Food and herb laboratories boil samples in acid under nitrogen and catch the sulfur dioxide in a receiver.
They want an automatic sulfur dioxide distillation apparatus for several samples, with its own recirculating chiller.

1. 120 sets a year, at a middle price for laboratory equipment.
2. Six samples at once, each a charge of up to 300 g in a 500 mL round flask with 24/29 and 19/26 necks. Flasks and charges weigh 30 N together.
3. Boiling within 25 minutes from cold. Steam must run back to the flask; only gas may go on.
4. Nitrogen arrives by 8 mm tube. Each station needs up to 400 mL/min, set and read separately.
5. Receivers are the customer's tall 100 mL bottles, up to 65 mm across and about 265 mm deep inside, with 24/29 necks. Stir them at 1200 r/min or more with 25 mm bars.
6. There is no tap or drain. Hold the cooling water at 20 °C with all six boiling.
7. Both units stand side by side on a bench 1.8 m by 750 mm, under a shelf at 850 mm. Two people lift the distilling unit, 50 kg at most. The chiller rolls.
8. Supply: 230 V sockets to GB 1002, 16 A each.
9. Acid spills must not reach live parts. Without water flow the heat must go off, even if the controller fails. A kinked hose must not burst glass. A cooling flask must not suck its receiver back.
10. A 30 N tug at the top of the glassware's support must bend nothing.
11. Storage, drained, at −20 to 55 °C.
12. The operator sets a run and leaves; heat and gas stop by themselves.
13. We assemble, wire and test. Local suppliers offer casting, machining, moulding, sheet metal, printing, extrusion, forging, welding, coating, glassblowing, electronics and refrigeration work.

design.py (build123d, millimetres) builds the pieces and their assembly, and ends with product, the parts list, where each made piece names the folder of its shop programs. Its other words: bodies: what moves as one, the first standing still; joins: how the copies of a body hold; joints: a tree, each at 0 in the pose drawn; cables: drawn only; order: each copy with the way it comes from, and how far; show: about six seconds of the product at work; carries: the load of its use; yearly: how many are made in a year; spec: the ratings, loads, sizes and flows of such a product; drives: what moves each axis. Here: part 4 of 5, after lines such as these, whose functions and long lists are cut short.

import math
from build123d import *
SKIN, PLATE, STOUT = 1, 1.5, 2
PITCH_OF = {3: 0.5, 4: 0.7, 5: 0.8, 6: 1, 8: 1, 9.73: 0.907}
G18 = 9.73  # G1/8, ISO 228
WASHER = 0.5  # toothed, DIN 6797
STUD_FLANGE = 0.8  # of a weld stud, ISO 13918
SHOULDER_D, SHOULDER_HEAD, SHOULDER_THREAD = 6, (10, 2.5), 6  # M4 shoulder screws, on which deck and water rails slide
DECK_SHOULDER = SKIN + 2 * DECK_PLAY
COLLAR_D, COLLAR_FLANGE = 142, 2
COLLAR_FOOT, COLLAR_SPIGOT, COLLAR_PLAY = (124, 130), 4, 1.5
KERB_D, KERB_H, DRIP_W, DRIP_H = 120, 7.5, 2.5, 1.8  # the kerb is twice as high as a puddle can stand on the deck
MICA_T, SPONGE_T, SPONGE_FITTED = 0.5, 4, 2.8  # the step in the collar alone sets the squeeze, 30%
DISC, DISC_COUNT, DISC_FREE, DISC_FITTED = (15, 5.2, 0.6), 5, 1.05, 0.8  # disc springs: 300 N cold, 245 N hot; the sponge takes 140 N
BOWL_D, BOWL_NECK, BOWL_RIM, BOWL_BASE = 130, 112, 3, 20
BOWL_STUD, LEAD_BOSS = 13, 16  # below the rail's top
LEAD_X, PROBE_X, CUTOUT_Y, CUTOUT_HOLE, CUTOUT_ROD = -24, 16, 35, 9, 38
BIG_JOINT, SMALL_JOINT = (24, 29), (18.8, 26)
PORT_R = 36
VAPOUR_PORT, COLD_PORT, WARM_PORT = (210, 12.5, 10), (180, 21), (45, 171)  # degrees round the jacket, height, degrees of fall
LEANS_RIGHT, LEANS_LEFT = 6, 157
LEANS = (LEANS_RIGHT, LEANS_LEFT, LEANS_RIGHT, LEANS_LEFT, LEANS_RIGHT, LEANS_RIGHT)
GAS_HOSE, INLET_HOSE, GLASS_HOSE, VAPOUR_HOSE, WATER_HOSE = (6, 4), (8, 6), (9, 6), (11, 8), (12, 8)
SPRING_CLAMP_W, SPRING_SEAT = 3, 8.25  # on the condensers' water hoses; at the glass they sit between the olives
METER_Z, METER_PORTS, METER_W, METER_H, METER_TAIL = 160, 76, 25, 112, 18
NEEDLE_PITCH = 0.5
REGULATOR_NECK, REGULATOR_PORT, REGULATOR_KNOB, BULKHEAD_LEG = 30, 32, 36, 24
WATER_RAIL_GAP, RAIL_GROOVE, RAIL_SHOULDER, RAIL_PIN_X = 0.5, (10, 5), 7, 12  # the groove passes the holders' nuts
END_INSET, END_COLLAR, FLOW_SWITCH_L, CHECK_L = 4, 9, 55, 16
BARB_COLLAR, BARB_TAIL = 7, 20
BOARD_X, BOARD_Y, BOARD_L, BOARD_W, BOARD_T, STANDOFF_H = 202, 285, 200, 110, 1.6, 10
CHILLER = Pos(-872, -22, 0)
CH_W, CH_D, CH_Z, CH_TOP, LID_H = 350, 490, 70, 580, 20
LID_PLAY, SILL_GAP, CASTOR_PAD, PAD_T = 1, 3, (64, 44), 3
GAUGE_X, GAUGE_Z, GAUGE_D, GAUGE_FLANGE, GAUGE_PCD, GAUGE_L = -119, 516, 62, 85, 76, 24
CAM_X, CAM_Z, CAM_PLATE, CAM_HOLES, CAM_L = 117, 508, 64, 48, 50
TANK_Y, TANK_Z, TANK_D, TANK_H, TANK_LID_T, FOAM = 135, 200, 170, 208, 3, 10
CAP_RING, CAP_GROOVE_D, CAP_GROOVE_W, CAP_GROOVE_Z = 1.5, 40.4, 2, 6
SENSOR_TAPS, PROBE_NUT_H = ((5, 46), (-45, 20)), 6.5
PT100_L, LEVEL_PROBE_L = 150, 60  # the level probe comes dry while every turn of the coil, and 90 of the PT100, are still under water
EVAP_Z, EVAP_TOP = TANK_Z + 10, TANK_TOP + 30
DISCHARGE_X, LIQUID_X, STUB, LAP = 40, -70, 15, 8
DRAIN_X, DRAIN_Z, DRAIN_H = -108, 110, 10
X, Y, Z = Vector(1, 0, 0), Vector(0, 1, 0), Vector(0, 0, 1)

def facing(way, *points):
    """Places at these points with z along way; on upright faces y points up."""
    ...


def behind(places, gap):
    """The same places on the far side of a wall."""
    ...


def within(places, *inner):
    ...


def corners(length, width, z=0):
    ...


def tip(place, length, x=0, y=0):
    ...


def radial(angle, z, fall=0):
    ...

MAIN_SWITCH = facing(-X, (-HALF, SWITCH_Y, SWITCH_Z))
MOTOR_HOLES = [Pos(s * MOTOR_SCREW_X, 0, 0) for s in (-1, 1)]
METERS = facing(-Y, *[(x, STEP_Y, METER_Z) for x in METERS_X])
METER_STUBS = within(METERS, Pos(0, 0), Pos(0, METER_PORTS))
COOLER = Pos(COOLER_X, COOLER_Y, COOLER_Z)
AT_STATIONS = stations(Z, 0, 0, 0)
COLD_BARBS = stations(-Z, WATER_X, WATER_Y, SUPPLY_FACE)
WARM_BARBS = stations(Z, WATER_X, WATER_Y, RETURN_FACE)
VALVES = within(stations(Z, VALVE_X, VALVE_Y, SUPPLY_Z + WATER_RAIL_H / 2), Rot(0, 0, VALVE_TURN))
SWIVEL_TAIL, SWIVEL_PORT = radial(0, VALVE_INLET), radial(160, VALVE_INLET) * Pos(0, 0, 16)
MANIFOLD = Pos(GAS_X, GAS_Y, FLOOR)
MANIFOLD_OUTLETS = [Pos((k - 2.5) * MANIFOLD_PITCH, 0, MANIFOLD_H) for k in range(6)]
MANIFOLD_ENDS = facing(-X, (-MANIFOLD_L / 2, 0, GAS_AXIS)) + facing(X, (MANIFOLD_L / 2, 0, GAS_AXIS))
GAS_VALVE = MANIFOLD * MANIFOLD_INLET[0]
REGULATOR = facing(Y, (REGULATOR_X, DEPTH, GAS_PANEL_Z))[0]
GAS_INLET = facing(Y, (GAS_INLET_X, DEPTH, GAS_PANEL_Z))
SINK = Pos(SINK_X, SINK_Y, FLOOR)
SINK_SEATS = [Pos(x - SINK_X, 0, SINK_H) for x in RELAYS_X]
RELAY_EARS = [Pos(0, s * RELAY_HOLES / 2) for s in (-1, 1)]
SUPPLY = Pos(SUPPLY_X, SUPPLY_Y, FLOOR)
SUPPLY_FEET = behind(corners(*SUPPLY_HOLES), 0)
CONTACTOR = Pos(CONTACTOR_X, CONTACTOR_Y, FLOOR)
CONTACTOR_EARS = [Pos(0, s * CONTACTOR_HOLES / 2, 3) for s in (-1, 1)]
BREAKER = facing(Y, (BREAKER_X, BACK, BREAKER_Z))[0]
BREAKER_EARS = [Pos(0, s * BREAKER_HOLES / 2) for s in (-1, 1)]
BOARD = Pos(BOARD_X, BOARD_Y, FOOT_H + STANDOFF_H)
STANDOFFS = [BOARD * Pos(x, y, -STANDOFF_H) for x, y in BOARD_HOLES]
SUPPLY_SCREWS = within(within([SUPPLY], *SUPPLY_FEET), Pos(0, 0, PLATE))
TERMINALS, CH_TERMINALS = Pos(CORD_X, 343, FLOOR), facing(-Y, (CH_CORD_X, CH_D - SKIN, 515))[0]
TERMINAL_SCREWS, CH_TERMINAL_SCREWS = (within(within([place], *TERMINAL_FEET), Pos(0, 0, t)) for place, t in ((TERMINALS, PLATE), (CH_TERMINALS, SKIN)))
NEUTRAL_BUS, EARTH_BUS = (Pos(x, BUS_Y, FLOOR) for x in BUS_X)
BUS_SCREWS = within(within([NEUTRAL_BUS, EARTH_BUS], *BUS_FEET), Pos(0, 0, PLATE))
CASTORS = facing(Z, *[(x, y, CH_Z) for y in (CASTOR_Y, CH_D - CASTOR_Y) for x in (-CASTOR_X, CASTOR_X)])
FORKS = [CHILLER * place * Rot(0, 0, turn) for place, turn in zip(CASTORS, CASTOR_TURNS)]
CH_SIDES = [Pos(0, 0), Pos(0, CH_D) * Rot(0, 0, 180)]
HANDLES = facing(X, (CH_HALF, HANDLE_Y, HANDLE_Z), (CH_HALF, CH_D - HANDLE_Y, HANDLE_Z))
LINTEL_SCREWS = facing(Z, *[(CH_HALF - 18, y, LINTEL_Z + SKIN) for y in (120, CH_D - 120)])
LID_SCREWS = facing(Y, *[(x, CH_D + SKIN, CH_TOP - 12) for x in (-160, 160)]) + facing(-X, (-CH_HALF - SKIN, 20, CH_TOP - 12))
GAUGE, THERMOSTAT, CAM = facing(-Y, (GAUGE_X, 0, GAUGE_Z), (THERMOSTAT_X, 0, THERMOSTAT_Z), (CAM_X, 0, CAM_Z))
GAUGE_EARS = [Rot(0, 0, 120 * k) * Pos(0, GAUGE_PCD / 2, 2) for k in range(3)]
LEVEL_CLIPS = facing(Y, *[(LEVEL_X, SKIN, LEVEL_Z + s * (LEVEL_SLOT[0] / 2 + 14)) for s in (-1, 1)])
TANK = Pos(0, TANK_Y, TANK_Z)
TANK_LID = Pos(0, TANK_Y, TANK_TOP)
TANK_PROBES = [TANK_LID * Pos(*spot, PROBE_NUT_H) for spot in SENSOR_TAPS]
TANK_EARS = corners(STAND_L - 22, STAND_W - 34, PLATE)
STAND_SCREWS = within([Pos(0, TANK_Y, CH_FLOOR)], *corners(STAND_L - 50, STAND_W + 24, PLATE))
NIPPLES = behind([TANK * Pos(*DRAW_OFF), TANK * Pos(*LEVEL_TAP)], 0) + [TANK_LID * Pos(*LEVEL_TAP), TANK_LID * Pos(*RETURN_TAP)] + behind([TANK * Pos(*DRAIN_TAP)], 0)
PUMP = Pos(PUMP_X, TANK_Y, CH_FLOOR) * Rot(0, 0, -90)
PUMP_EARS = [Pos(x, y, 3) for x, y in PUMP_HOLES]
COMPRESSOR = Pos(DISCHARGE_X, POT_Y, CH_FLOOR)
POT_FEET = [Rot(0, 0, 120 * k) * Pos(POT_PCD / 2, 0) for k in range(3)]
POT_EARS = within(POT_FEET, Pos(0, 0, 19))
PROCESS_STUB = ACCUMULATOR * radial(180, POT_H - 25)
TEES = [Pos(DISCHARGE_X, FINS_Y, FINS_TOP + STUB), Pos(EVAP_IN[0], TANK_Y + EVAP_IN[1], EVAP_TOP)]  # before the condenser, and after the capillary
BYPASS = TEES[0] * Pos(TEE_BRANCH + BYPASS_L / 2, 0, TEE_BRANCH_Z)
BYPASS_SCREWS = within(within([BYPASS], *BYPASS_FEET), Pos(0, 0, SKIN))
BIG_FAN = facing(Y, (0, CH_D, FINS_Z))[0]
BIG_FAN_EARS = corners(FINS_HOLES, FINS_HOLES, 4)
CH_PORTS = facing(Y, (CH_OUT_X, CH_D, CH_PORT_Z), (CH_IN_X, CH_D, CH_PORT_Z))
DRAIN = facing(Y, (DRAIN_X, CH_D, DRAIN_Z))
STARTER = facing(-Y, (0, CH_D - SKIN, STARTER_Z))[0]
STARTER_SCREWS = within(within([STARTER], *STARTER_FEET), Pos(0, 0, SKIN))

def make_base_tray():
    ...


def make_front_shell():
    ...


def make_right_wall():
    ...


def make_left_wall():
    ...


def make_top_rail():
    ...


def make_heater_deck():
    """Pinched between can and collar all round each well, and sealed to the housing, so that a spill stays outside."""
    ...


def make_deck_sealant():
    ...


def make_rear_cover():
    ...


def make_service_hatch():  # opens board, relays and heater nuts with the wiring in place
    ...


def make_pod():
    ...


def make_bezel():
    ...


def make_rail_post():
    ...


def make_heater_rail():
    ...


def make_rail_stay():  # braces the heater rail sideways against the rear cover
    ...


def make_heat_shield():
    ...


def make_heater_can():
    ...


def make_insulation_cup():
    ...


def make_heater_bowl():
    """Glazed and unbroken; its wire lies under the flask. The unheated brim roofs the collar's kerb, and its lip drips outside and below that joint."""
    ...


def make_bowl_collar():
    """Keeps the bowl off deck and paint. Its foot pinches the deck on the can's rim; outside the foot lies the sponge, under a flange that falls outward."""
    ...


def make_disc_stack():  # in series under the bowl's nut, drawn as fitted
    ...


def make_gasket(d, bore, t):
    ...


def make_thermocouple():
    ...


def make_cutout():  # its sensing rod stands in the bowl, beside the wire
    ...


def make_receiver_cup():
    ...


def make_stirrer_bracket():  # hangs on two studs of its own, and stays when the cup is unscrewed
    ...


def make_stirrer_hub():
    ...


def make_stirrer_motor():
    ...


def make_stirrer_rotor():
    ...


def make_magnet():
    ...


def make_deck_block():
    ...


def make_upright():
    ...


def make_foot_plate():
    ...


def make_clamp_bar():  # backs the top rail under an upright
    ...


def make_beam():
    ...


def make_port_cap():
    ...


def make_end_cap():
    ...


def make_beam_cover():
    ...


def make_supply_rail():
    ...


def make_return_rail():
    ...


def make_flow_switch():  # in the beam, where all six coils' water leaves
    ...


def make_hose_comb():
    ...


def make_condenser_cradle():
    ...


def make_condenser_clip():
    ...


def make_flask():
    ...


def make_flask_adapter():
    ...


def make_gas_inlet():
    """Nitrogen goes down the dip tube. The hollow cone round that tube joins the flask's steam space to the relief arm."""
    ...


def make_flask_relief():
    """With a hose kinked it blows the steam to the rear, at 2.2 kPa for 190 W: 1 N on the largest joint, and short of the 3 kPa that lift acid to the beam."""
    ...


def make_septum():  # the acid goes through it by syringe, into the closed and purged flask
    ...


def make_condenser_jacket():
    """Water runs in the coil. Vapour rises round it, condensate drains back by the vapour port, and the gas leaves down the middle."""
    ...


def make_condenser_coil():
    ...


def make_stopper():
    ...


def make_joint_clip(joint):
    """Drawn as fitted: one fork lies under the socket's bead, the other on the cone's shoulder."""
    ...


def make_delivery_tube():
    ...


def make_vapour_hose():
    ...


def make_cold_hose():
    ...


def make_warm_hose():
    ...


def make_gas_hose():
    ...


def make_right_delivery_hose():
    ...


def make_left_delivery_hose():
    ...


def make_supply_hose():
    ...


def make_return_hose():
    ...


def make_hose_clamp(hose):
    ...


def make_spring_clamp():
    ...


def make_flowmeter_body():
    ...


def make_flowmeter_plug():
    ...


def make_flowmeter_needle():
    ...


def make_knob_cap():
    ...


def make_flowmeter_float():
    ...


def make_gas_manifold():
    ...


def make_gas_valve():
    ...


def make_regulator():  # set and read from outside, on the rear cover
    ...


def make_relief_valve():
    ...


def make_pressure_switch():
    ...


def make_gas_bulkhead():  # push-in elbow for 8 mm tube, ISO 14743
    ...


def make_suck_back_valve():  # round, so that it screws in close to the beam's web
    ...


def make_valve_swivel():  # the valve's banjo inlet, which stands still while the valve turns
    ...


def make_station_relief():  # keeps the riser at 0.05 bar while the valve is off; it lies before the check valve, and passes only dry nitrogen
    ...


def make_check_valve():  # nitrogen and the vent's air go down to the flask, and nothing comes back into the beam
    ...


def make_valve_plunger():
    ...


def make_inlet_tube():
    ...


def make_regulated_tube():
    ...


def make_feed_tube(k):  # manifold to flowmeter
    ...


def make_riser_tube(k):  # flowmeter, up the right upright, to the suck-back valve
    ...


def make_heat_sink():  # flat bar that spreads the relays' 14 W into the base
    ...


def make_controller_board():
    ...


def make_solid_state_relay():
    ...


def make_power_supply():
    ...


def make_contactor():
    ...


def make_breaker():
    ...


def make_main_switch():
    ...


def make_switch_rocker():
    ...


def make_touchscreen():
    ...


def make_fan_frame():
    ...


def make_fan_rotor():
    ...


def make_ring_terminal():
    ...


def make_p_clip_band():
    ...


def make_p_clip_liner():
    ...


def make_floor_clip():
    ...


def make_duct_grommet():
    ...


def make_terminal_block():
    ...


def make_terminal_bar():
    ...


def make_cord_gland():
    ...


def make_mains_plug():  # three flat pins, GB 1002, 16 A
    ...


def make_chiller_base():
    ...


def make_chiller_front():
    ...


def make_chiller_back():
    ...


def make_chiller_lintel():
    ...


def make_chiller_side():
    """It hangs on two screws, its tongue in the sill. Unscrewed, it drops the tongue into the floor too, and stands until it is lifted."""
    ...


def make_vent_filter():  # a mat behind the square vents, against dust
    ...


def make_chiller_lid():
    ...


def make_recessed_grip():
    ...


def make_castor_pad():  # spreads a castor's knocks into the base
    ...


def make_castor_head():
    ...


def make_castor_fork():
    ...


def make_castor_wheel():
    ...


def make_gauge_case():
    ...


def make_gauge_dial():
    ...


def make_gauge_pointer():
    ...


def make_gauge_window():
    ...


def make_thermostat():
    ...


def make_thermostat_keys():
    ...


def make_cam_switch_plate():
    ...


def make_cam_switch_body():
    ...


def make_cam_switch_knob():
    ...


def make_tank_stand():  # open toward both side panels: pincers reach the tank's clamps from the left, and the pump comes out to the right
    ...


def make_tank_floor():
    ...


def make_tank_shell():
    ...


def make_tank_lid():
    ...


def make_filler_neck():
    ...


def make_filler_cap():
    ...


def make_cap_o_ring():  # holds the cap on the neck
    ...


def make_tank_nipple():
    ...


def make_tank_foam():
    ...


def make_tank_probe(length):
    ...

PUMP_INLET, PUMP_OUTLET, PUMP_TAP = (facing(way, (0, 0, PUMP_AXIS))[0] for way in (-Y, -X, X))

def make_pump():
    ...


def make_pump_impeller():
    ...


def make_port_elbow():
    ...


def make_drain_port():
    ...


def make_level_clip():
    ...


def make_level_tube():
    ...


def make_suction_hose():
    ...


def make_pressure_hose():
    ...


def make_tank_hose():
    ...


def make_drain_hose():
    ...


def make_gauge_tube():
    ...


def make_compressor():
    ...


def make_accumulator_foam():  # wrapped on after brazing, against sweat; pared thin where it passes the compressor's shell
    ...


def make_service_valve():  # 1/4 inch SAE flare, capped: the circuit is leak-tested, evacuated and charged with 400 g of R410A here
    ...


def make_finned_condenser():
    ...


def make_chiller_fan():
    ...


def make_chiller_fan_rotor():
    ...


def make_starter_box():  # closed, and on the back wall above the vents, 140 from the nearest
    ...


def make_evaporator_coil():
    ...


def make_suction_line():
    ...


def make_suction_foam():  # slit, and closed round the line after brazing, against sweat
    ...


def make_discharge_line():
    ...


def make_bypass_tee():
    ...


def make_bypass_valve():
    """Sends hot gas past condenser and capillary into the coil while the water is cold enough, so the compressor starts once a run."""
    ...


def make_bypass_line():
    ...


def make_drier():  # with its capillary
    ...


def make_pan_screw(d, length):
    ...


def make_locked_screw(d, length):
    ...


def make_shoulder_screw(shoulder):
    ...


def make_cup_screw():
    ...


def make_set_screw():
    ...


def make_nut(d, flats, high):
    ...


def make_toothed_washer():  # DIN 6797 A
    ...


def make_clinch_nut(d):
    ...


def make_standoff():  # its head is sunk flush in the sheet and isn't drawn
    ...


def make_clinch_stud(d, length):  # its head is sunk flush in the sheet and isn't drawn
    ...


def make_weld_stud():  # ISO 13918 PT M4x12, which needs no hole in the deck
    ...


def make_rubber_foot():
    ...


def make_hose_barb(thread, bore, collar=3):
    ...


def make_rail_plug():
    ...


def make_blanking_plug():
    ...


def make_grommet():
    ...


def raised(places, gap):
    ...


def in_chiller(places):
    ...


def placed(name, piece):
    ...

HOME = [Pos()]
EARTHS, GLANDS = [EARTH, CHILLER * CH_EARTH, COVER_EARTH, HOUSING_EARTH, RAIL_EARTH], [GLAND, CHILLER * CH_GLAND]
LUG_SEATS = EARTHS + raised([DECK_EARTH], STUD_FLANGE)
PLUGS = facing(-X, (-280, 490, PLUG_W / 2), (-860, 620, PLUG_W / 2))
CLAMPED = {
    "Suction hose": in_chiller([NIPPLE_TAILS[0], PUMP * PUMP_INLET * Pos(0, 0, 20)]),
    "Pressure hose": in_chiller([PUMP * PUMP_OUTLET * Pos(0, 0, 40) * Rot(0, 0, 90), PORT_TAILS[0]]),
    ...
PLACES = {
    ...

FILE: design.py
    "Warm hose": AT_STATIONS,
    "Spring clamp": raised(COLD_BARBS, BARB_COLLAR + 6) + raised(within(AT_STATIONS, COOLER * radial(*COLD_PORT)), PORT_R - SPRING_SEAT)
                    + raised(WARM_BARBS, BARB_COLLAR + 6) + raised(within(AT_STATIONS, COOLER * radial(*WARM_PORT)), PORT_R - SPRING_SEAT),
    "Gas hose": AT_STATIONS,
    "Right delivery hose": [place for place, turn in zip(AT_STATIONS, LEANS) if turn == LEANS_RIGHT],
    "Left delivery hose": [place for place, turn in zip(AT_STATIONS, LEANS) if turn == LEANS_LEFT],
    "Supply hose": HOME,
    "Return hose": HOME,
    "Flowmeter body": METERS,
    "Flowmeter plug": METER_STUBS[1::2],
    "Flowmeter needle": METERS,
    "Knob cap": METERS,
    "Flowmeter float": METERS,
    "Flowmeter nut": behind(METER_STUBS, SKIN),
    "Gas manifold": [MANIFOLD],
    "Manifold barb": within([MANIFOLD], *MANIFOLD_OUTLETS),
    "Gas valve": [GAS_VALVE],
    "Regulator": [REGULATOR],
    "Regulator nut": [REGULATOR],
    "Relief valve": [MANIFOLD * MANIFOLD_ENDS[0]],
    "Pressure switch": [MANIFOLD * MANIFOLD_ENDS[1]],
    "Gas bulkhead": GAS_INLET,
    "Bulkhead nut": GAS_INLET,
    "Inlet tube": HOME,
    "Regulated tube": HOME,
    "Suck-back valve": VALVES,
    "Valve plunger": VALVES,
    "Valve swivel": VALVES,
    "Station relief": within(VALVES, SWIVEL_PORT),
    "Feed tube A": HOME,
    "Feed tube B": HOME,
    "Feed tube C": HOME,
    "Feed tube D": HOME,
    "Feed tube E": HOME,
    "Feed tube F": HOME,
    "Riser tube A": HOME,
    "Riser tube B": HOME,
    "Riser tube C": HOME,
    "Riser tube D": HOME,
    "Riser tube E": HOME,
    "Riser tube F": HOME,
    "Heat sink": [SINK],
    "Solid state relay": within([SINK], *SINK_SEATS),
    "Relay screw": raised(within(within([SINK], *SINK_SEATS), *RELAY_EARS), 3),
    "Power supply": [SUPPLY],
    "Supply screw": SUPPLY_SCREWS,
    "Contactor": [CONTACTOR],
    "Contactor screw": within([CONTACTOR], *CONTACTOR_EARS),
    "Contactor nut": behind(within([CONTACTOR], *CONTACTOR_EARS), 3 + PLATE),
    "Breaker": [BREAKER],
    "Breaker screw": raised(within([BREAKER], *BREAKER_EARS), SKIN),
    "Main switch": MAIN_SWITCH,
    "Switch rocker": MAIN_SWITCH,
    "Controller board": [BOARD],
    "Standoff": STANDOFFS,
    "Board screw": raised(STANDOFFS, STANDOFF_H + BOARD_T),
    "Earth stud": [place * Pos(0, 0, -t) for place, t in zip(EARTHS, (PLATE, PLATE, SKIN, STOUT, PLATE))],
    "Toothed washer": LUG_SEATS,
    "Ring terminal": raised(LUG_SEATS, 0.5),
    "Earth nut": raised(LUG_SEATS, 1.5),
    "Terminal block": [TERMINALS],
    "Fused terminal block": [CHILLER * CH_TERMINALS],
    "Terminal screw": TERMINAL_SCREWS + in_chiller(CH_TERMINAL_SCREWS),
    "Neutral bar": [NEUTRAL_BUS],
    "Earth bar": [EARTH_BUS],
    "Bar screw": BUS_SCREWS,
    "Cord gland": GLANDS,
    "Gland nut": behind(GLANDS, SKIN),
    "Mains plug": PLUGS,
    "Chiller base": [CHILLER],
    "Chiller front": [CHILLER],
    "Chiller back": [CHILLER],
    "Chiller lintel": in_chiller(CH_SIDES),
    "Chiller side": in_chiller(CH_SIDES),
    "Vent filter": in_chiller(CH_SIDES),
    "Recessed grip": in_chiller(within(CH_SIDES, *HANDLES)),
    "Side nut": behind(in_chiller(within(CH_SIDES, *LINTEL_SCREWS)), 2 * SKIN),
    "Side screw": in_chiller(within(CH_SIDES, *LINTEL_SCREWS)),
    "Chiller lid": [CHILLER],
    "Lid nut": behind(in_chiller(LID_SCREWS), 2 * SKIN),
    "Lid screw": in_chiller(LID_SCREWS),
    "Castor head": in_chiller(CASTORS),
    "Castor fork": FORKS,
    "Castor wheel": FORKS,
    "Castor pad": in_chiller(raised(CASTORS, PLATE)),
    "Castor nut": in_chiller(raised(CASTORS, PLATE + PAD_T)),
    "Gauge case": [CHILLER * GAUGE],
    "Gauge dial": [CHILLER * GAUGE],
    "Gauge pointer": [CHILLER * GAUGE],
    "Gauge window": [CHILLER * GAUGE],
    "Gauge nut": behind(within([CHILLER * GAUGE], *GAUGE_EARS), 2 + SKIN),
    "Gauge screw": within([CHILLER * GAUGE], *GAUGE_EARS),
    "Thermostat": [CHILLER * THERMOSTAT],
    "Thermostat keys": [CHILLER * THERMOSTAT],
    "Cam switch plate": [CHILLER * CAM],
    "Cam switch knob": [CHILLER * CAM],
    "Cam switch body": [CHILLER * CAM],
    "Cam switch screw": within([CHILLER * CAM], *corners(CAM_HOLES, CAM_HOLES, 2.5)),
    "Tank stand": [CHILLER],
    "Stand nut": behind(in_chiller(STAND_SCREWS), 2 * PLATE),
    "Stand screw": in_chiller(STAND_SCREWS),
    "Tank floor": [CHILLER * TANK],
    "Tank shell": raised([CHILLER * TANK], PLATE),
    "Tank lid": [CHILLER * TANK_LID],
    "Filler neck": [CHILLER * TANK_LID],
    "Filler cap": [CHILLER * Pos(0, TANK_Y, CH_TOP + 1)],
    "Cap O-ring": [CHILLER * Pos(0, TANK_Y, CH_TOP + 1 + CAP_GROOVE_Z + CAP_GROOVE_W / 2)],
    "Tank nipple": in_chiller(NIPPLES),
    "Tank foam": raised([CHILLER * TANK], PLATE),
    "Tank nut": behind(within([CHILLER * TANK], *TANK_EARS), 2 * PLATE),
    "Tank screw": within([CHILLER * TANK], *TANK_EARS),
    "Probe nut": in_chiller(raised(TANK_PROBES, -PROBE_NUT_H)),
    "Temperature probe": [CHILLER * TANK_PROBES[0]],
    "Level probe": [CHILLER * TANK_PROBES[1]],
    "Pump": [CHILLER * PUMP],
    "Pump impeller": [CHILLER * PUMP],
    "Pump nut": behind(within([CHILLER * PUMP], *PUMP_EARS), 3 + PLATE),
    "Pump screw": within([CHILLER * PUMP], *PUMP_EARS),
    "Port elbow": in_chiller(CH_PORTS),
    "Elbow nut": in_chiller(behind(CH_PORTS + DRAIN, SKIN)),
    "Drain port": in_chiller(DRAIN),
    "Drain plug": in_chiller(raised(DRAIN, DRAIN_H)),
    "Level clip": in_chiller(LEVEL_CLIPS),
    "Level tube": [CHILLER],
    "Suction hose": [CHILLER],
    "Pressure hose": [CHILLER],
    "Tank hose": [CHILLER],
    "Drain hose": [CHILLER],
    "Gauge tube": [CHILLER],
    "Hose clamp": [place for places in CLAMPED.values() for place in places],
    "Gauge clamp": in_chiller(raised([PUMP * PUMP_TAP * Rot(0, 0, -90)], 39) + behind([GAUGE], GAUGE_L + 3)),
    "Compressor": [CHILLER * COMPRESSOR],
    "Compressor nut": behind(within([CHILLER * COMPRESSOR], *POT_FEET), PLATE),
    "Compressor screw": within([CHILLER * COMPRESSOR], *POT_EARS),
    "Service valve": raised([CHILLER * COMPRESSOR * PROCESS_STUB], 3 * STUB),
    "Finned condenser": [CHILLER * BIG_FAN],
    "Chiller fan": [CHILLER * BIG_FAN],
    "Chiller fan rotor": [CHILLER * BIG_FAN],
    "Chiller fan screw": within([CHILLER * BIG_FAN], *BIG_FAN_EARS),
    "Starter box": [CHILLER * STARTER],
    "Starter screw": in_chiller(STARTER_SCREWS),
    "Evaporator coil": [CHILLER * Pos(0, TANK_Y, EVAP_Z)],
    "Suction line": [CHILLER],
    "Suction foam": [CHILLER],
    "Accumulator foam": [CHILLER * COMPRESSOR],
    "Discharge line": [CHILLER],
    "Drier": [CHILLER],
    "Bypass tee": in_chiller(TEES),
    "Bypass valve": [CHILLER * BYPASS],
    "Bypass screw": in_chiller(BYPASS_SCREWS),
    "Bypass line": [CHILLER],
}

if __name__ == "__main__":
    assembly = Compound(children=[
        *placed("Base tray", make_base_tray()),  # Base tray
        *placed("Foot nut", make_clinch_nut(5)),  # Foot nut
        *placed("Rubber foot", make_rubber_foot()),  # Rubber foot
        *placed("Foot screw", make_pan_screw(5, 12)),  # Foot screw
        *placed("Front shell", make_front_shell()),  # Front shell
        *placed("Left wall", make_left_wall()),  # Left wall
        *placed("Right wall", make_right_wall()),  # Right wall
        *placed("Top rail", make_top_rail()),  # Top rail
        *placed("Base nut", make_clinch_nut(4)),  # Base nut
        *placed("Base screw", make_pan_screw(4, 8)),  # Base screw
        *placed("Heater deck", make_heater_deck()),  # Heater deck
        *placed("Deck sealant", make_deck_sealant()),  # Deck sealant
        *placed("Deck nut", make_clinch_nut(4)),  # Deck nut
        *placed("Deck stud", make_weld_stud()),  # Deck stud
        *placed("Deck screw", make_shoulder_screw(DECK_SHOULDER)),  # Deck screw
        *placed("Rear cover", make_rear_cover()),  # Rear cover
        *placed("Cover nut", make_clinch_nut(4)),  # Cover nut
        *placed("Cover screw", make_pan_screw(4, 8)),  # Cover screw
        *placed("Service hatch", make_service_hatch()),  # Service hatch
        *placed("Hatch nut", make_clinch_nut(4)),  # Hatch nut
        *placed("Hatch screw", make_locked_screw(4, 6)),  # Hatch screw
        *placed("Blanking plug", make_blanking_plug()),  # Blanking plug
        *placed("Pod", make_pod()),  # Pod
        *placed("Bezel", make_bezel()),  # Bezel
        *placed("Touchscreen", make_touchscreen()),  # Touchscreen
        *placed("Screen screw", make_pan_screw(2.9, 8)),  # Screen screw
        *placed("Bezel screw", make_pan_screw(2.9, 9.5)),  # Bezel screw
        *placed("Pod screw", make_pan_screw(2.9, 9.5)),  # Pod screw
        *placed("Grommet", make_grommet()),  # Grommet
        *placed("Fan frame", make_fan_frame()),  # Fan frame
        *placed("Fan rotor", make_fan_rotor()),  # Fan rotor
        *placed("Fan screw", make_pan_screw(5, 12)),  # Fan screw
        *placed("Rail post", make_rail_post()),  # Rail post
        *placed("Post nut", make_clinch_nut(4)),  # Post nut
        *placed("Heater rail", make_heater_rail()),  # Heater rail
        *placed("Rail screw", make_pan_screw(4, 8)),  # Rail screw
        *placed("Chassis screw", make_pan_screw(4, 8)),  # Chassis screw
        *placed("Heat shield", make_heat_shield()),  # Heat shield
        *placed("Shield screw", make_locked_screw(5, 10)),  # Shield screw
        *placed("Shield nut", make_nut(5, 8, 4.7)),  # Shield nut
        *placed("Loom clip band", make_p_clip_band()),  # Loom clip band
        *placed("Loom clip liner", make_p_clip_liner()),  # Loom clip liner
        *placed("Loom nut", make_clinch_nut(5)),  # Loom nut
        *placed("Loom screw", make_locked_screw(5, 6)),  # Loom screw
        *placed("Wall screw", make_pan_screw(5, 10)),  # Wall screw
        *placed("Wall nut", make_nut(5, 8, 4.7)),  # Wall nut
        *placed("Floor clip", make_floor_clip()),  # Floor clip
        *placed("Rail stay", make_rail_stay()),  # Rail stay
        *placed("Stay nut", make_clinch_nut(4)),  # Stay nut
        *placed("Stay screw", make_locked_screw(4, 6)),  # Stay screw
        *placed("Heater can", make_heater_can()),  # Heater can
        *placed("Insulation cup", make_insulation_cup()),  # Insulation cup
        *placed("Collar seal", make_gasket(COLLAR_D - 1, COLLAR_FOOT[1], SPONGE_T)),  # Collar seal
        *placed("Bowl collar", make_bowl_collar()),  # Bowl collar
        *placed("Rim gasket", make_gasket(KERB_D, BOWL_NECK + 1, MICA_T)),  # Rim gasket
        *placed("Heater bowl", make_heater_bowl()),  # Heater bowl
        *placed("Bowl spring", make_disc_stack()),  # Bowl spring
        *placed("Bowl nut", make_nut(5, 8, 5)),  # Bowl nut
        *placed("Thermocouple", make_thermocouple()),  # Thermocouple
        *placed("Cut-out", make_cutout()),  # Cut-out
        *placed("Cut-out nut", make_clinch_nut(4)),  # Cut-out nut
        *placed("Receiver cup", make_receiver_cup()),  # Receiver cup
        *placed("Cup screw", make_cup_screw()),  # Cup screw
        *placed("Stirrer bracket", make_stirrer_bracket()),  # Stirrer bracket
        *placed("Bracket nut", make_clinch_nut(3)),  # Bracket nut
        *placed("Bracket stud", make_clinch_stud(3, 8)),  # Bracket stud
        *placed("Stud nut", make_nut(3, 5.5, 4)),  # Stud nut
        *placed("Stirrer motor", make_stirrer_motor()),  # Stirrer motor
        *placed("Stirrer rotor", make_stirrer_rotor()),  # Stirrer rotor
        *placed("Motor screw", make_locked_screw(3, 6)),  # Motor screw
        *placed("Stirrer hub", make_stirrer_hub()),  # Stirrer hub
        *placed("Magnet", make_magnet()),  # Magnet
        *placed("Set screw", make_set_screw()),  # Set screw
        *placed("Deck block", make_deck_block()),  # Deck block
        *placed("Block nut", make_clinch_nut(4)),  # Block nut
        *placed("Block screw", make_pan_screw(4, 8)),  # Block screw
        *placed("Upright", make_upright()),  # Upright
        *placed("Foot plate", make_foot_plate()),  # Foot plate
        *placed("Clamp bar", make_clamp_bar()),  # Clamp bar
        *placed("Frame screw", make_locked_screw(5, 14)),  # Frame screw
        *placed("Duct grommet", make_duct_grommet()),  # Duct grommet
        *placed("Beam", make_beam()),  # Beam
        *placed("Port cap", make_port_cap()),  # Port cap
        *placed("End cap", make_end_cap()),  # End cap
        *placed("Beam cover", make_beam_cover()),  # Beam cover
        *placed("Beam nut", make_clinch_nut(4)),  # Beam nut
        *placed("Beam screw", make_pan_screw(4, 6)),  # Beam screw
        *placed("Supply rail", make_supply_rail()),  # Supply rail
        *placed("Return rail", make_return_rail()),  # Return rail
        *placed("Return screw", make_shoulder_screw(RAIL_SHOULDER)),  # Return screw
        *placed("Supply rail screw", make_shoulder_screw(RAIL_SHOULDER)),  # Supply rail screw
        *placed("Flow switch", make_flow_switch()),  # Flow switch
        *placed("Rail plug", make_rail_plug()),  # Rail plug
        *placed("End barb", make_hose_barb(G18, WATER_HOSE[1], END_COLLAR)),  # End barb
        *placed("Water barb", make_hose_barb(G18, GLASS_HOSE[1], BARB_COLLAR)),  # Water barb
        *placed("Check valve", make_check_valve()),  # Check valve
        *placed("Gas barb", make_hose_barb(5, GAS_HOSE[1])),  # Gas barb
        *placed("Hose comb", make_hose_comb()),  # Hose comb
        *placed("Comb screw", make_pan_screw(4, 20)),  # Comb screw
        *placed("Condenser cradle", make_condenser_cradle()),  # Condenser cradle
        *placed("Cradle screw", make_pan_screw(4, 8)),  # Cradle screw
        *placed("Condenser clip", make_condenser_clip()),  # Condenser clip
        *placed("Clip screw", make_pan_screw(4, 12)),  # Clip screw
        *placed("Flask", make_flask()),  # Flask
        *placed("Flask adapter", make_flask_adapter()),  # Flask adapter
        *placed("Gas inlet", make_gas_inlet()),  # Gas inlet
        *placed("Septum", make_septum()),  # Septum
        *placed("Flask relief", make_flask_relief()),  # Flask relief
        *placed("Condenser jacket", make_condenser_jacket()),  # Condenser jacket
        *placed("Condenser coil", make_condenser_coil()),  # Condenser coil
        *placed("Stopper", make_stopper()),  # Stopper
        *placed("Adapter clip", make_joint_clip(BIG_JOINT)),  # Adapter clip
        *placed("Joint clip", make_joint_clip(SMALL_JOINT)),  # Joint clip
        *placed("Delivery tube", make_delivery_tube()),  # Delivery tube
        *placed("Vapour hose", make_vapour_hose()),  # Vapour hose
        *placed("Cold hose", make_cold_hose()),  # Cold hose
        *placed("Warm hose", make_warm_hose()),  # Warm hose
        *placed("Spring clamp", make_spring_clamp()),  # Spring clamp
        *placed("Gas hose", make_gas_hose()),  # Gas hose
        *placed("Right delivery hose", make_right_delivery_hose()),  # Right delivery hose
        *placed("Left delivery hose", make_left_delivery_hose()),  # Left delivery hose
        *placed("Supply hose", make_supply_hose()),  # Supply hose
        *placed("Return hose", make_return_hose()),  # Return hose
        *placed("Flowmeter body", make_flowmeter_body()),  # Flowmeter body
        *placed("Flowmeter plug", make_flowmeter_plug()),  # Flowmeter plug
        *placed("Flowmeter needle", make_flowmeter_needle()),  # Flowmeter needle
        *placed("Knob cap", make_knob_cap()),  # Knob cap
        *placed("Flowmeter float", make_flowmeter_float()),  # Flowmeter float
        *placed("Flowmeter nut", make_nut(10, 16, 5)),  # Flowmeter nut
        *placed("Gas manifold", make_gas_manifold()),  # Gas manifold
        *placed("Manifold barb", make_hose_barb(5, GAS_HOSE[1])),  # Manifold barb
        *placed("Gas valve", make_gas_valve()),  # Gas valve

        *placed("Regulator", make_regulator()),  # Regulator
        *placed("Regulator nut", make_nut(REGULATOR_NECK, 36, 5)),  # Regulator nut
        *placed("Relief valve", make_relief_valve()),  # Relief valve
        *placed("Pressure switch", make_pressure_switch()),  # Pressure switch
        *placed("Gas bulkhead", make_gas_bulkhead()),  # Gas bulkhead
        *placed("Bulkhead nut", make_nut(14, 17, 4)),  # Bulkhead nut
        *placed("Inlet tube", make_inlet_tube()),  # Inlet tube
        *placed("Regulated tube", make_regulated_tube()),  # Regulated tube
        *placed("Suck-back valve", make_suck_back_valve()),  # Suck-back valve
        *placed("Valve plunger", make_valve_plunger()),  # Valve plunger
        *placed("Valve swivel", make_valve_swivel()),  # Valve swivel
        *placed("Station relief", make_station_relief()),  # Station relief
        *placed("Feed tube A", make_feed_tube(0)),  # Feed tube A
        *placed("Feed tube B", make_feed_tube(1)),  # Feed tube B
        *placed("Feed tube C", make_feed_tube(2)),  # Feed tube C
        *placed("Feed tube D", make_feed_tube(3)),  # Feed tube D
        *placed("Feed tube E", make_feed_tube(4)),  # Feed tube E
        *placed("Feed tube F", make_feed_tube(5)),  # Feed tube F
        *placed("Riser tube A", make_riser_tube(0)),  # Riser tube A
        *placed("Riser tube B", make_riser_tube(1)),  # Riser tube B
        *placed("Riser tube C", make_riser_tube(2)),  # Riser tube C
        *placed("Riser tube D", make_riser_tube(3)),  # Riser tube D
        *placed("Riser tube E", make_riser_tube(4)),  # Riser tube E
        *placed("Riser tube F", make_riser_tube(5)),  # Riser tube F
        *placed("Heat sink", make_heat_sink()),  # Heat sink
        *placed("Solid state relay", make_solid_state_relay()),  # Solid state relay
        *placed("Relay screw", make_pan_screw(4, 10)),  # Relay screw
        *placed("Power supply", make_power_supply()),  # Power supply
        *placed("Supply screw", make_locked_screw(3, 4)),  # Supply screw
        *placed("Contactor", make_contactor()),  # Contactor
        *placed("Contactor screw", make_locked_screw(4, 8)),  # Contactor screw
        *placed("Contactor nut", make_clinch_nut(4)),  # Contactor nut
        *placed("Breaker", make_breaker()),  # Breaker
        *placed("Breaker screw", make_pan_screw(4, 8)),  # Breaker screw
        *placed("Main switch", make_main_switch()),  # Main switch
        *placed("Switch rocker", make_switch_rocker()),  # Switch rocker
        *placed("Controller board", make_controller_board()),  # Controller board
        *placed("Standoff", make_standoff()),  # Standoff
        *placed("Board screw", make_pan_screw(3, 6)),  # Board screw
        *placed("Earth stud", make_clinch_stud(4, 12)),  # Earth stud
        *placed("Toothed washer", make_toothed_washer()),  # Toothed washer
        *placed("Ring terminal", make_ring_terminal()),  # Ring terminal
        *placed("Earth nut", make_nut(4, 7, 3.2)),  # Earth nut
        *placed("Terminal block", make_terminal_block()),  # Terminal block
        *placed("Fused terminal block", make_terminal_block()),  # Fused terminal block
        *placed("Terminal screw", make_pan_screw(4, 8)),  # Terminal screw
        *placed("Neutral bar", make_terminal_bar()),  # Neutral bar
        *placed("Earth bar", make_terminal_bar()),  # Earth bar
        *placed("Bar screw", make_pan_screw(4, 8)),  # Bar screw
        *placed("Cord gland", make_cord_gland()),  # Cord gland
        *placed("Gland nut", make_nut(16, 22, 5)),  # Gland nut
        *placed("Mains plug", make_mains_plug()),  # Mains plug
        *placed("Chiller base", make_chiller_base()),  # Chiller base
        *placed("Chiller front", make_chiller_front()),  # Chiller front
        *placed("Chiller back", make_chiller_back()),  # Chiller back
        *placed("Chiller lintel", make_chiller_lintel()),  # Chiller lintel
        *placed("Chiller side", make_chiller_side()),  # Chiller side
        *placed("Vent filter", make_vent_filter()),  # Vent filter
        *placed("Recessed grip", make_recessed_grip()),  # Recessed grip
        *placed("Side nut", make_clinch_nut(4)),  # Side nut
        *placed("Side screw", make_locked_screw(4, 6)),  # Side screw
        *placed("Chiller lid", make_chiller_lid()),  # Chiller lid
        *placed("Lid nut", make_clinch_nut(4)),  # Lid nut
        *placed("Lid screw", make_locked_screw(4, 6)),  # Lid screw
        *placed("Castor head", make_castor_head()),  # Castor head
        *placed("Castor fork", make_castor_fork()),  # Castor fork
        *placed("Castor wheel", make_castor_wheel()),  # Castor wheel
        *placed("Castor pad", make_castor_pad()),  # Castor pad
        *placed("Castor nut", make_nut(10, 16, 9)),  # Castor nut
        *placed("Gauge case", make_gauge_case()),  # Gauge case
        *placed("Gauge dial", make_gauge_dial()),  # Gauge dial
        *placed("Gauge pointer", make_gauge_pointer()),  # Gauge pointer
        *placed("Gauge window", make_gauge_window()),  # Gauge window
        *placed("Gauge nut", make_clinch_nut(3)),  # Gauge nut
        *placed("Gauge screw", make_pan_screw(3, 6)),  # Gauge screw
        *placed("Thermostat", make_thermostat()),  # Thermostat
        *placed("Thermostat keys", make_thermostat_keys()),  # Thermostat keys
        *placed("Cam switch plate", make_cam_switch_plate()),  # Cam switch plate
        *placed("Cam switch knob", make_cam_switch_knob()),  # Cam switch knob
        *placed("Cam switch body", make_cam_switch_body()),  # Cam switch body
        *placed("Cam switch screw", make_pan_screw(4, 12)),  # Cam switch screw
        *placed("Tank stand", make_tank_stand()),  # Tank stand
        *placed("Stand nut", make_clinch_nut(4)),  # Stand nut
        *placed("Stand screw", make_locked_screw(4, 6)),  # Stand screw
        *placed("Tank floor", make_tank_floor()),  # Tank floor
        *placed("Tank shell", make_tank_shell()),  # Tank shell
        *placed("Tank lid", make_tank_lid()),  # Tank lid
        *placed("Filler neck", make_filler_neck()),  # Filler neck
        *placed("Filler cap", make_filler_cap()),  # Filler cap
        *placed("Cap O-ring", make_cap_o_ring()),  # Cap O-ring
        *placed("Tank nipple", make_tank_nipple()),  # Tank nipple
        *placed("Tank foam", make_tank_foam()),  # Tank foam
        *placed("Tank nut", make_clinch_nut(4)),  # Tank nut
        *placed("Tank screw", make_locked_screw(4, 6)),  # Tank screw
        *placed("Probe nut", make_nut(8, 14, PROBE_NUT_H)),  # Probe nut
        *placed("Temperature probe", make_tank_probe(PT100_L)),  # Temperature probe
        *placed("Level probe", make_tank_probe(LEVEL_PROBE_L)),  # Level probe
        *placed("Pump", make_pump()),  # Pump
        *placed("Pump impeller", make_pump_impeller()),  # Pump impeller
        *placed("Pump nut", make_clinch_nut(4)),  # Pump nut
        *placed("Pump screw", make_locked_screw(4, 8)),  # Pump screw
        *placed("Port elbow", make_port_elbow()),  # Port elbow
        *placed("Elbow nut", make_nut(16, 22, 5)),  # Elbow nut
        *placed("Drain port", make_drain_port()),  # Drain port
        *placed("Drain plug", make_rail_plug()),  # Drain plug
        *placed("Level clip", make_level_clip()),  # Level clip
        *placed("Level tube", make_level_tube()),  # Level tube
        *placed("Suction hose", make_suction_hose()),  # Suction hose
        *placed("Pressure hose", make_pressure_hose()),  # Pressure hose
        *placed("Tank hose", make_tank_hose()),  # Tank hose
        *placed("Drain hose", make_drain_hose()),  # Drain hose
        *placed("Gauge tube", make_gauge_tube()),  # Gauge tube
        *placed("Hose clamp", make_hose_clamp(WATER_HOSE)),  # Hose clamp
        *placed("Gauge clamp", make_hose_clamp(GAS_HOSE)),  # Gauge clamp
        *placed("Compressor", make_compressor()),  # Compressor
        *placed("Compressor nut", make_clinch_nut(5)),  # Compressor nut
        *placed("Compressor screw", make_locked_screw(5, 25)),  # Compressor screw
        *placed("Service valve", make_service_valve()),  # Service valve
        *placed("Finned condenser", make_finned_condenser()),  # Finned condenser
        *placed("Chiller fan", make_chiller_fan()),  # Chiller fan
        *placed("Chiller fan rotor", make_chiller_fan_rotor()),  # Chiller fan rotor
        *placed("Chiller fan screw", make_locked_screw(5, 16)),  # Chiller fan screw
        *placed("Starter box", make_starter_box()),  # Starter box
        *placed("Starter screw", make_locked_screw(4, 8)),  # Starter screw
        *placed("Evaporator coil", make_evaporator_coil()),  # Evaporator coil
        *placed("Suction line", make_suction_line()),  # Suction line
        *placed("Suction foam", make_suction_foam()),  # Suction foam
        *placed("Accumulator foam", make_accumulator_foam()),  # Accumulator foam
        *placed("Discharge line", make_discharge_line()),  # Discharge line
        *placed("Drier", make_drier()),  # Drier
        *placed("Bypass tee", make_bypass_tee()),  # Bypass tee
        *placed("Bypass valve", make_bypass_valve()),  # Bypass valve
        *placed("Bypass screw", make_locked_screw(4, 8)),  # Bypass screw
        *placed("Bypass line", make_bypass_line()),  # Bypass line
    ])


# Pieces

def made(folder, material, finish):
    return {"folder": folder, "material": material, "finish": finish}


def bought(name, material, finish, grams, threads=()):
    return {"bought": name, "material": material, "finish": finish, "grams": grams, **({"threads": threads} if threads else {})}


def glass(name, grams):
    return bought(f"borosilicate {name}", "glass", "clear", grams)


def silicone(size, finish="#e4e6e8 rubber"):
    return {"bought": f"silicone hose {size[0]} x {size[1]}", "material": "silicone", "finish": finish, "tube": size[0]}


def polyurethane(size):
    return {"bought": f"polyurethane pressure hose {size[0]} x {size[1]}", "material": "TPU", "finish": "#7fb2e5 rubber", "tube": size[0]}


def locked(d, length):
    grams = round(0.005 * d * d * (length + 3 * d), 1)
    return bought(f"pan head screw M{d}x{length} with captive toothed lock washer", "zinc steel", "zinc steel", grams, male(d, 0, WASHER - length))


def shouldered(shoulder):
    name = f"low-head shoulder screw M4x{SHOULDER_THREAD}, shoulder {SHOULDER_D} x {shoulder:g}, with locking patch"
    return bought(name, "steel", "blackened steel", round(1.9 + 0.22 * shoulder, 1), male(4, -shoulder, -shoulder - SHOULDER_THREAD))


def male(d, start, end, pitch=None, y=0):
    return [{"male": True, "d": d, "pitch": pitch or PITCH_OF[d], "from": [0, y, start], "to": [0, y, end]}]


def female(places, d, depth, pitch=None):
    return [{"male": False, "d": d, "pitch": pitch or PITCH_OF[d], "from": tip(place, 0), "to": tip(place, -depth)} for place in places]


STEEL, GALVANISED, STAINLESS, PROFILE = "steel DC01", "galvanised steel DX51D", "stainless steel 304", "PVC"
WHITE, BLUE, BLACK, STRAW = "#e9eaee paint", "#3d8be0 paint", "black plastic", "#d9d6bd rubber"
P_CLIP = "P-clip 20 mm, band 12 wide, rubber-lined steel, M5"
FAN = "axial fan 80 x 25 with brushless motor, 24 V 2.4 W"
MOTOR = "brushless motor 36 x 25 with built-in driver, 24 V 5 W, 1400 rpm, 20 mN m"
FLOWMETER = "acrylic panel flowmeter 0 to 500 mL/min with needle valve"
VENT_VALVE = "3/2 miniature solenoid valve M5 with swivel inlet, PTFE-lined, 24 V 2 W, vents when off"
ROCKER = "snap-in rocker switch 230 V 16 A, two-pole, 31 x 25"
CASTOR = "braked swivel castor 50 x 18, stem M10 x 15, 40 kg"
PANEL_GAUGE = "panel pressure gauge 60 with front flange, 0 to 1 bar"
CONTROLLER = "snap-in chiller temperature controller 96 x 48, 230 V 5 W, PT100 and level inputs, alarm, two relay outputs"
CAM_HEAD = "cam switch head 64 x 64 with knob, 0-1, detented"
WATER_PUMP = "magnetic-drive water pump 230 V 25 W, 10 L/min, 2800 rpm"
CONDENSER_FAN = "axial fan 250 with external-rotor motor and guard, 230 V 45 W, 1400 rpm"
PIECES = {
    "Base tray": made("base_tray", STEEL, BLUE),
    "Foot nut": {"bought": "CLINCH M5"},
    "Rubber foot": bought("rubber foot 38 x 25 with steel washer, for M5", "rubber", "black rubber", 28),
    "Foot screw": {"bought": "ISO7045 M5x12"},
    "Front shell": made("front_shell", STEEL, WHITE),
    "Left wall": made("left_wall", STEEL, WHITE),
    "Right wall": made("right_wall", STEEL, WHITE),
    "Top rail": made("top_rail", STEEL, WHITE),
    "Base nut": {"bought": "CLINCH M4"},
    "Base screw": {"bought": "ISO7045 M4x8"},
    "Heater deck": made("heater_deck", STAINLESS, "stainless steel"),
    "Deck sealant": bought("silicone adhesive sealant, neutral cure, for 250 C, bead 6 x 2", "silicone", "grey rubber", 14),
    "Deck nut": {"bought": "CLINCH M4"},
    "Deck stud": bought("stainless weld stud ISO 13918 PT M4x12, for the earth lead", STAINLESS, "stainless steel", 1.2, male(4, STUD_FLANGE, 12)),
    "Deck screw": shouldered(DECK_SHOULDER),
    "Rear cover": made("rear_cover", STEEL, WHITE),
    "Cover nut": {"bought": "CLINCH M4"},
    "Cover screw": {"bought": "ISO7045 M4x8"},
    "Service hatch": made("service_hatch", STEEL, WHITE),
    "Hatch nut": {"bought": "CLINCH M4"},
    "Hatch screw": locked(4, 6),
    "Blanking plug": bought("snap-in hole plug 6.4", "PA6", "light grey plastic", 0.2),
    "Pod": made("pod", "PA12", BLUE),
    "Bezel": made("bezel", "PA12", BLUE),
    "Touchscreen": bought("7 inch serial touchscreen module 800 x 480, 24 V 4 W", "glass", "#2c2c31 plastic", 260),
    "Screen screw": {"bought": "TAPPING 2.9x8"},
    "Bezel screw": {"bought": "TAPPING 2.9x9.5"},
    "Pod screw": {"bought": "TAPPING 2.9x9.5"},
    "Grommet": bought("open rubber grommet for a 16 hole in 1 mm sheet", "rubber", "black rubber", 1),
    "Fan frame": bought(FAN, "PBT-GF30", BLACK, 44),
    "Fan rotor": bought(FAN, "PBT-GF30", BLACK, 30),
    "Fan screw": bought("self-tapping fan screw 5 x 12", "steel", "blackened steel", 2, male(5, 0, -12, -1.6)),
    "Rail post": made("rail_post", GALVANISED, "zinc steel"),
    "Post nut": {"bought": "CLINCH M4"},
    "Heater rail": made("heater_rail", GALVANISED, "zinc steel"),
    "Rail screw": {"bought": "ISO7045 M4x8"},
    "Chassis screw": {"bought": "ISO7045 M4x8"},
    "Heat shield": made("heat_shield", GALVANISED, "zinc steel"),
    "Shield screw": locked(5, 10),
    "Shield nut": {"bought": "ISO4032 M5"},
    "Loom clip band": {**bought(P_CLIP, "zinc steel", "zinc steel", 7.7), "flexible": True},
    "Loom clip liner": {**bought(P_CLIP, "rubber", "black rubber", 2.1), "flexible": True},
    "Loom nut": {"bought": "CLINCH M5"},
    "Loom screw": locked(5, 6),
    "Wall screw": {"bought": "ISO7045 M5x10", "finish": "blackened steel"},
    "Wall nut": {"bought": "ISO4032 M5"},
    "Floor clip": bought("self-adhesive flat cable clip 27 x 4", "PA6", "white plastic", 2),
    "Rail stay": made("rail_stay", GALVANISED, "zinc steel"),
    "Stay nut": {"bought": "CLINCH M4"},
    "Stay screw": locked(4, 6),
    "Heater can": made("heater_can", STAINLESS, "stainless steel"),
    "Insulation cup": bought("vacuum-formed ceramic fibre cup 126 x 59, 1200 C", "ceramic fibre", "white", 96),
    "Collar seal": bought("closed-cell silicone sponge gasket 141 x 130 x 4", "silicone", "black rubber", 5),
    "Bowl collar": bought("glazed insulating ceramic mounting ring 142 x 113 for the bowl heater, 0.25 W/mK", "ceramic", "black ceramic", 45),
    "Rim gasket": bought("mica gasket 120 x 113 x 0.5, for 900 C", "mica", "grey ceramic", 1.4),
    "Heater bowl": bought("far-infrared ceramic bowl heater 230 V 450 W, glazed, with drip brim and potted leads", "ceramic", "black ceramic", 470, male(5, 2, -BOWL_STUD) + female(facing(-Z, (PROBE_X, 0, BOWL_BASE)), 4, 8)),
    "Bowl spring": bought(f"stack of {DISC_COUNT} stainless disc spring washers 15 x 5.2 x 0.6, free height {DISC_COUNT * DISC_FREE:g}", "stainless spring steel 301", "stainless steel", 3.7),
    "Bowl nut": bought("all-metal lock nut ISO 7042 M5", STAINLESS, "stainless steel", 1.3, female([Pos(0, 0, 5)], 5, 5)),
    "Thermocouple": bought("type K screw-in thermocouple M4, insulated junction, 800 C", STAINLESS, "stainless steel", 10, male(4, 0, -6)),
    "Cut-out": bought("rod-type thermal cut-out, opens at 700 C, 250 V 10 A, ceramic head, M4 neck", "ceramic", "white", 9, male(4, 0, -5)),
    "Cut-out nut": {"bought": "CLINCH M4"},
    "Receiver cup": made("receiver_cup", "PP-GF30", BLACK),
    "Cup screw": bought("stainless countersunk sealing screw M3x8, sealant under the head", STAINLESS, "stainless steel", 0.5, male(3, -1.86, -8)),
    "Stirrer bracket": made("stirrer_bracket", GALVANISED, "zinc steel"),
    "Bracket nut": {"bought": "CLINCH M3"},
    "Bracket stud": {"bought": "STUD M3x8"},
    "Stud nut": bought("nylon-insert lock nut ISO 10511 M3", "zinc steel", "zinc steel", 0.5, female([Pos(0, 0, 4)], 3, 4)),
    "Stirrer motor": bought(MOTOR, "steel", "zinc steel", 70, female(MOTOR_HOLES, 3, 6)),
    "Stirrer rotor": bought(MOTOR, "steel", "steel", 35),
    "Motor screw": locked(3, 6),
    "Stirrer hub": made("stirrer_hub", "aluminium 6061-T6", "aluminium"),
    "Magnet": {"bought": "MAGNET 10x5"},
    "Set screw": bought("set screw ISO 4026 M3x5 with locking patch", "steel", "blackened steel", 0.2, male(3, 0, -5)),
    "Deck block": made("deck_block", "PPS-GF40", BLACK),
    "Block nut": {"bought": "CLINCH M4"},
    "Block screw": {"bought": "ISO7045 M4x8"},
    "Upright": made("upright", "mild steel S235", WHITE),
    "Foot plate": made("foot_plate", "mild steel S235", WHITE),
    "Clamp bar": made("clamp_bar", "mild steel S235", "zinc steel"),
    "Frame screw": locked(5, 14),
    "Duct grommet": bought("rubber grommet strip for 1.5 mm sheet, 95 long", "rubber", "black rubber", 1),
    "Beam": made("beam", STEEL, WHITE),
    "Port cap": made("port_cap", STEEL, WHITE),
    "End cap": made("end_cap", STEEL, WHITE),
    "Beam cover": made("beam_cover", STEEL, WHITE),
    "Beam nut": {"bought": "CLINCH M4"},
    "Beam screw": {"bought": "ISO7045 M4x6"},
    "Supply rail": made("supply_rail", PROFILE, "grey plastic"),
    "Return rail": made("return_rail", PROFILE, "grey plastic"),
    "Return screw": shouldered(RAIL_SHOULDER),
    "Supply rail screw": shouldered(RAIL_SHOULDER),
    "Flow switch": bought("in-line water flow switch G1/8, reed contact 24 V 0.5 A that closes above 1 L/min, with NTC 10k", "brass", "nickel", 70,
                          male(G18, 0, -7) + female([Pos(0, 0, FLOW_SWITCH_L)], G18, 9)),
    "Rail plug": bought("sealing plug G1/8 with hexagon socket", "brass", "brass", 8, male(G18, 0, -7)),
    "End barb": bought("hose tail G1/8 for 8 mm hose, thread precoated with sealant", "brass", "nickel", 20, male(G18, 0, -7)),
    "Water barb": bought("hose tail G1/8 for 6 mm hose, thread precoated with sealant", "brass", "nickel", 15, male(G18, 0, -7)),
    "Check valve": bought("miniature check valve M5 male to female, FKM duckbill, opens toward the flask at 0.3 kPa, thread precoated with sealant", "PPS-GF40", "light grey plastic", 2,
                          male(5, 0, -7) + female([Pos(0, 0, CHECK_L)], 5, 7.5)),
    "Gas barb": bought("hose tail M5 for 4 mm hose, thread precoated with sealant", STAINLESS, "stainless steel", 3, male(5, 0, -6)),
    "Hose comb": made("hose_comb", "PP", BLACK),
    "Comb screw": {"bought": "ISO7045 M4x20", "finish": "stainless steel"},
    "Condenser cradle": made("condenser_cradle", "PP-GF30", BLACK),
    "Cradle screw": {"bought": "ISO7045 M4x8", "finish": "blackened steel"},
    "Condenser clip": made("condenser_clip", "acetal (POM)", BLACK),
    "Clip screw": {"bought": "ISO7045 M4x12", "finish": "stainless steel"},
    "Flask": glass("round flask 500 mL, necks 24/29 and 19/26", 190),
    "Flask adapter": glass("hose adapter 24/29", 20),
    "Gas inlet": glass("gas inlet tube 19/26 with a second arm from the head space", 22),
    "Septum": bought("PTFE-faced silicone septum plug for a 7 mm bore", "silicone", "white rubber", 0.4),
    "Flask relief": bought("push-on silicone duckbill relief valve for a 6 mm tail, opens at 2 kPa", "silicone", "#e4e6e8 rubber", 1),
    "Condenser jacket": glass("reflux condenser 36 x 187 with water coil, socket 19/26", 110),
    "Condenser coil": glass("reflux condenser 36 x 187 with water coil, socket 19/26", 35),
    "Stopper": glass("stopper 19/26", 19),
    "Adapter clip": bought("stainless spring clip for ground joint 24/29", "stainless spring steel 301", "stainless steel", 3.1),
    "Joint clip": bought("stainless spring clip for ground joint 19/26", "stainless spring steel 301", "stainless steel", 2.7),
    "Delivery tube": glass("gas washing head 24/29 with dip tube", 36),
    "Vapour hose": silicone(VAPOUR_HOSE),
    "Cold hose": silicone(GLASS_HOSE, STRAW),
    "Warm hose": silicone(GLASS_HOSE, STRAW),
    "Spring clamp": bought("stainless spring hose clamp for 9 mm hose, band 3 x 0.6", "stainless spring steel 301", "stainless steel", 0.5),
    "Gas hose": silicone(GAS_HOSE),
    "Right delivery hose": silicone(GLASS_HOSE),
    "Left delivery hose": silicone(GLASS_HOSE),
    "Supply hose": silicone(WATER_HOSE, STRAW),
    "Return hose": silicone(WATER_HOSE, STRAW),
    "Flowmeter body": bought(FLOWMETER, "acrylic", "clear", 80, female([Pos(0, 0, METER_W + 8)], 6, 20, NEEDLE_PITCH) + female([Pos(0, METER_PORTS, METER_W)], 6, 12) + male(10, 0, -8, 1) + male(10, 0, -8, 1, METER_PORTS)),
    "Flowmeter plug": bought(FLOWMETER, "brass", "nickel", 5, male(6, METER_W, 16)),
    "Flowmeter needle": bought(FLOWMETER, STAINLESS, BLACK, 14, male(6, 33, 17, NEEDLE_PITCH)),
    "Knob cap": bought(FLOWMETER, "aluminium", "aluminium", 0.4),
    "Flowmeter float": bought(FLOWMETER, STAINLESS, "stainless steel", 0.4),
    "Flowmeter nut": {"bought": "ISO4035 M10x1"},
    "Gas manifold": made("gas_manifold", "aluminium 6061-T6", "aluminium"),
    "Manifold barb": bought("brass hose tail M5 for 4 mm hose, thread precoated with sealant", "brass", "brass", 3, male(5, 0, -6)),
    "Gas valve": bought("2/2 solenoid gas valve, push-in 8 mm to G1/8, 24 V 4 W, normally shut", "brass", "brass", 130, male(G18, 0, -7)),
    "Regulator": bought("panel gas pressure regulator 0 to 0.1 MPa with a gauge in its knob, M30x1.5, push-in 8 mm", "aluminium", "dark grey paint", 150, male(REGULATOR_NECK, -SKIN, 9, 1.5)),
    "Regulator nut": bought("panel nut M30x1.5", "aluminium", "aluminium", 6, female([Pos(0, 0, 5)], REGULATOR_NECK, 5, 1.5)),
    "Relief valve": bought("relief valve G1/8, 0.12 MPa", "brass", "brass", 30, male(G18, 0, -7)),
    "Pressure switch": bought("pressure switch G1/8, 0.03 MPa, 24 V", "brass", "brass", 45, male(G18, 0, -7)),
    "Gas bulkhead": bought("bulkhead elbow M14x1, push-in 8 mm at both ends, 10 bar", "brass", "nickel", 55, male(14, -SKIN, 16, 1)),
    "Bulkhead nut": bought("bulkhead locknut M14x1", "brass", "nickel", 3, female([Pos(0, 0, 4)], 14, 4, 1)),
    "Inlet tube": polyurethane(INLET_HOSE),
    "Regulated tube": polyurethane(INLET_HOSE),
    "Suck-back valve": bought(VENT_VALVE, "PTFE", BLACK, 28, male(5, 0, -5)),
    "Valve plunger": bought(VENT_VALVE, STAINLESS, "stainless steel", 2),
    "Valve swivel": bought(VENT_VALVE, STAINLESS, "stainless steel", 9, female([SWIVEL_PORT], 5, 6.5)),
    "Station relief": bought("miniature relief valve M5, opens at 5 kPa, thread precoated with sealant", STAINLESS, "stainless steel", 5, male(5, 0, -5)),
    "Feed tube A": polyurethane(GAS_HOSE),
    "Feed tube B": polyurethane(GAS_HOSE),
    "Feed tube C": polyurethane(GAS_HOSE),
    "Feed tube D": polyurethane(GAS_HOSE),
    "Feed tube E": polyurethane(GAS_HOSE),
    "Feed tube F": polyurethane(GAS_HOSE),
    "Riser tube A": silicone(GAS_HOSE),
    "Riser tube B": silicone(GAS_HOSE),
    "Riser tube C": silicone(GAS_HOSE),
    "Riser tube D": silicone(GAS_HOSE),
    "Riser tube E": silicone(GAS_HOSE),
    "Riser tube F": silicone(GAS_HOSE),
    "Heat sink": made("heat_sink", "aluminium 6063-T6", "aluminium"),
    "Solid state relay": bought("zero-crossing solid state relay 10 A 230 V, control 24 V", "PBT-GF30 V0", "white plastic", 103),
    "Relay screw": {"bought": "ISO7045 M4x10"},
    "Power supply": bought("enclosed power supply 230 V to 24 V 108 W", "aluminium", "aluminium", 340, female(SUPPLY_FEET, 3, 4)),
    "Supply screw": locked(3, 4),
    "Contactor": bought("two-pole contactor 25 A 230 V, coil 24 V 2 W", "PA6 V0", "grey plastic", 190),
    "Contactor screw": locked(4, 8),
    "Contactor nut": {"bought": "CLINCH M4"},
    "Breaker": bought("panel leakage circuit breaker 230 V 16 A 30 mA, two-pole", "PA6 V0", "light grey plastic", 180, female(BREAKER_EARS, 4, 8)),
    "Breaker screw": {"bought": "ISO7045 M4x8"},
    "Main switch": bought(ROCKER, "PA6 V0", BLACK, 14),
    "Switch rocker": bought(ROCKER, "PC V0", BLACK, 3),
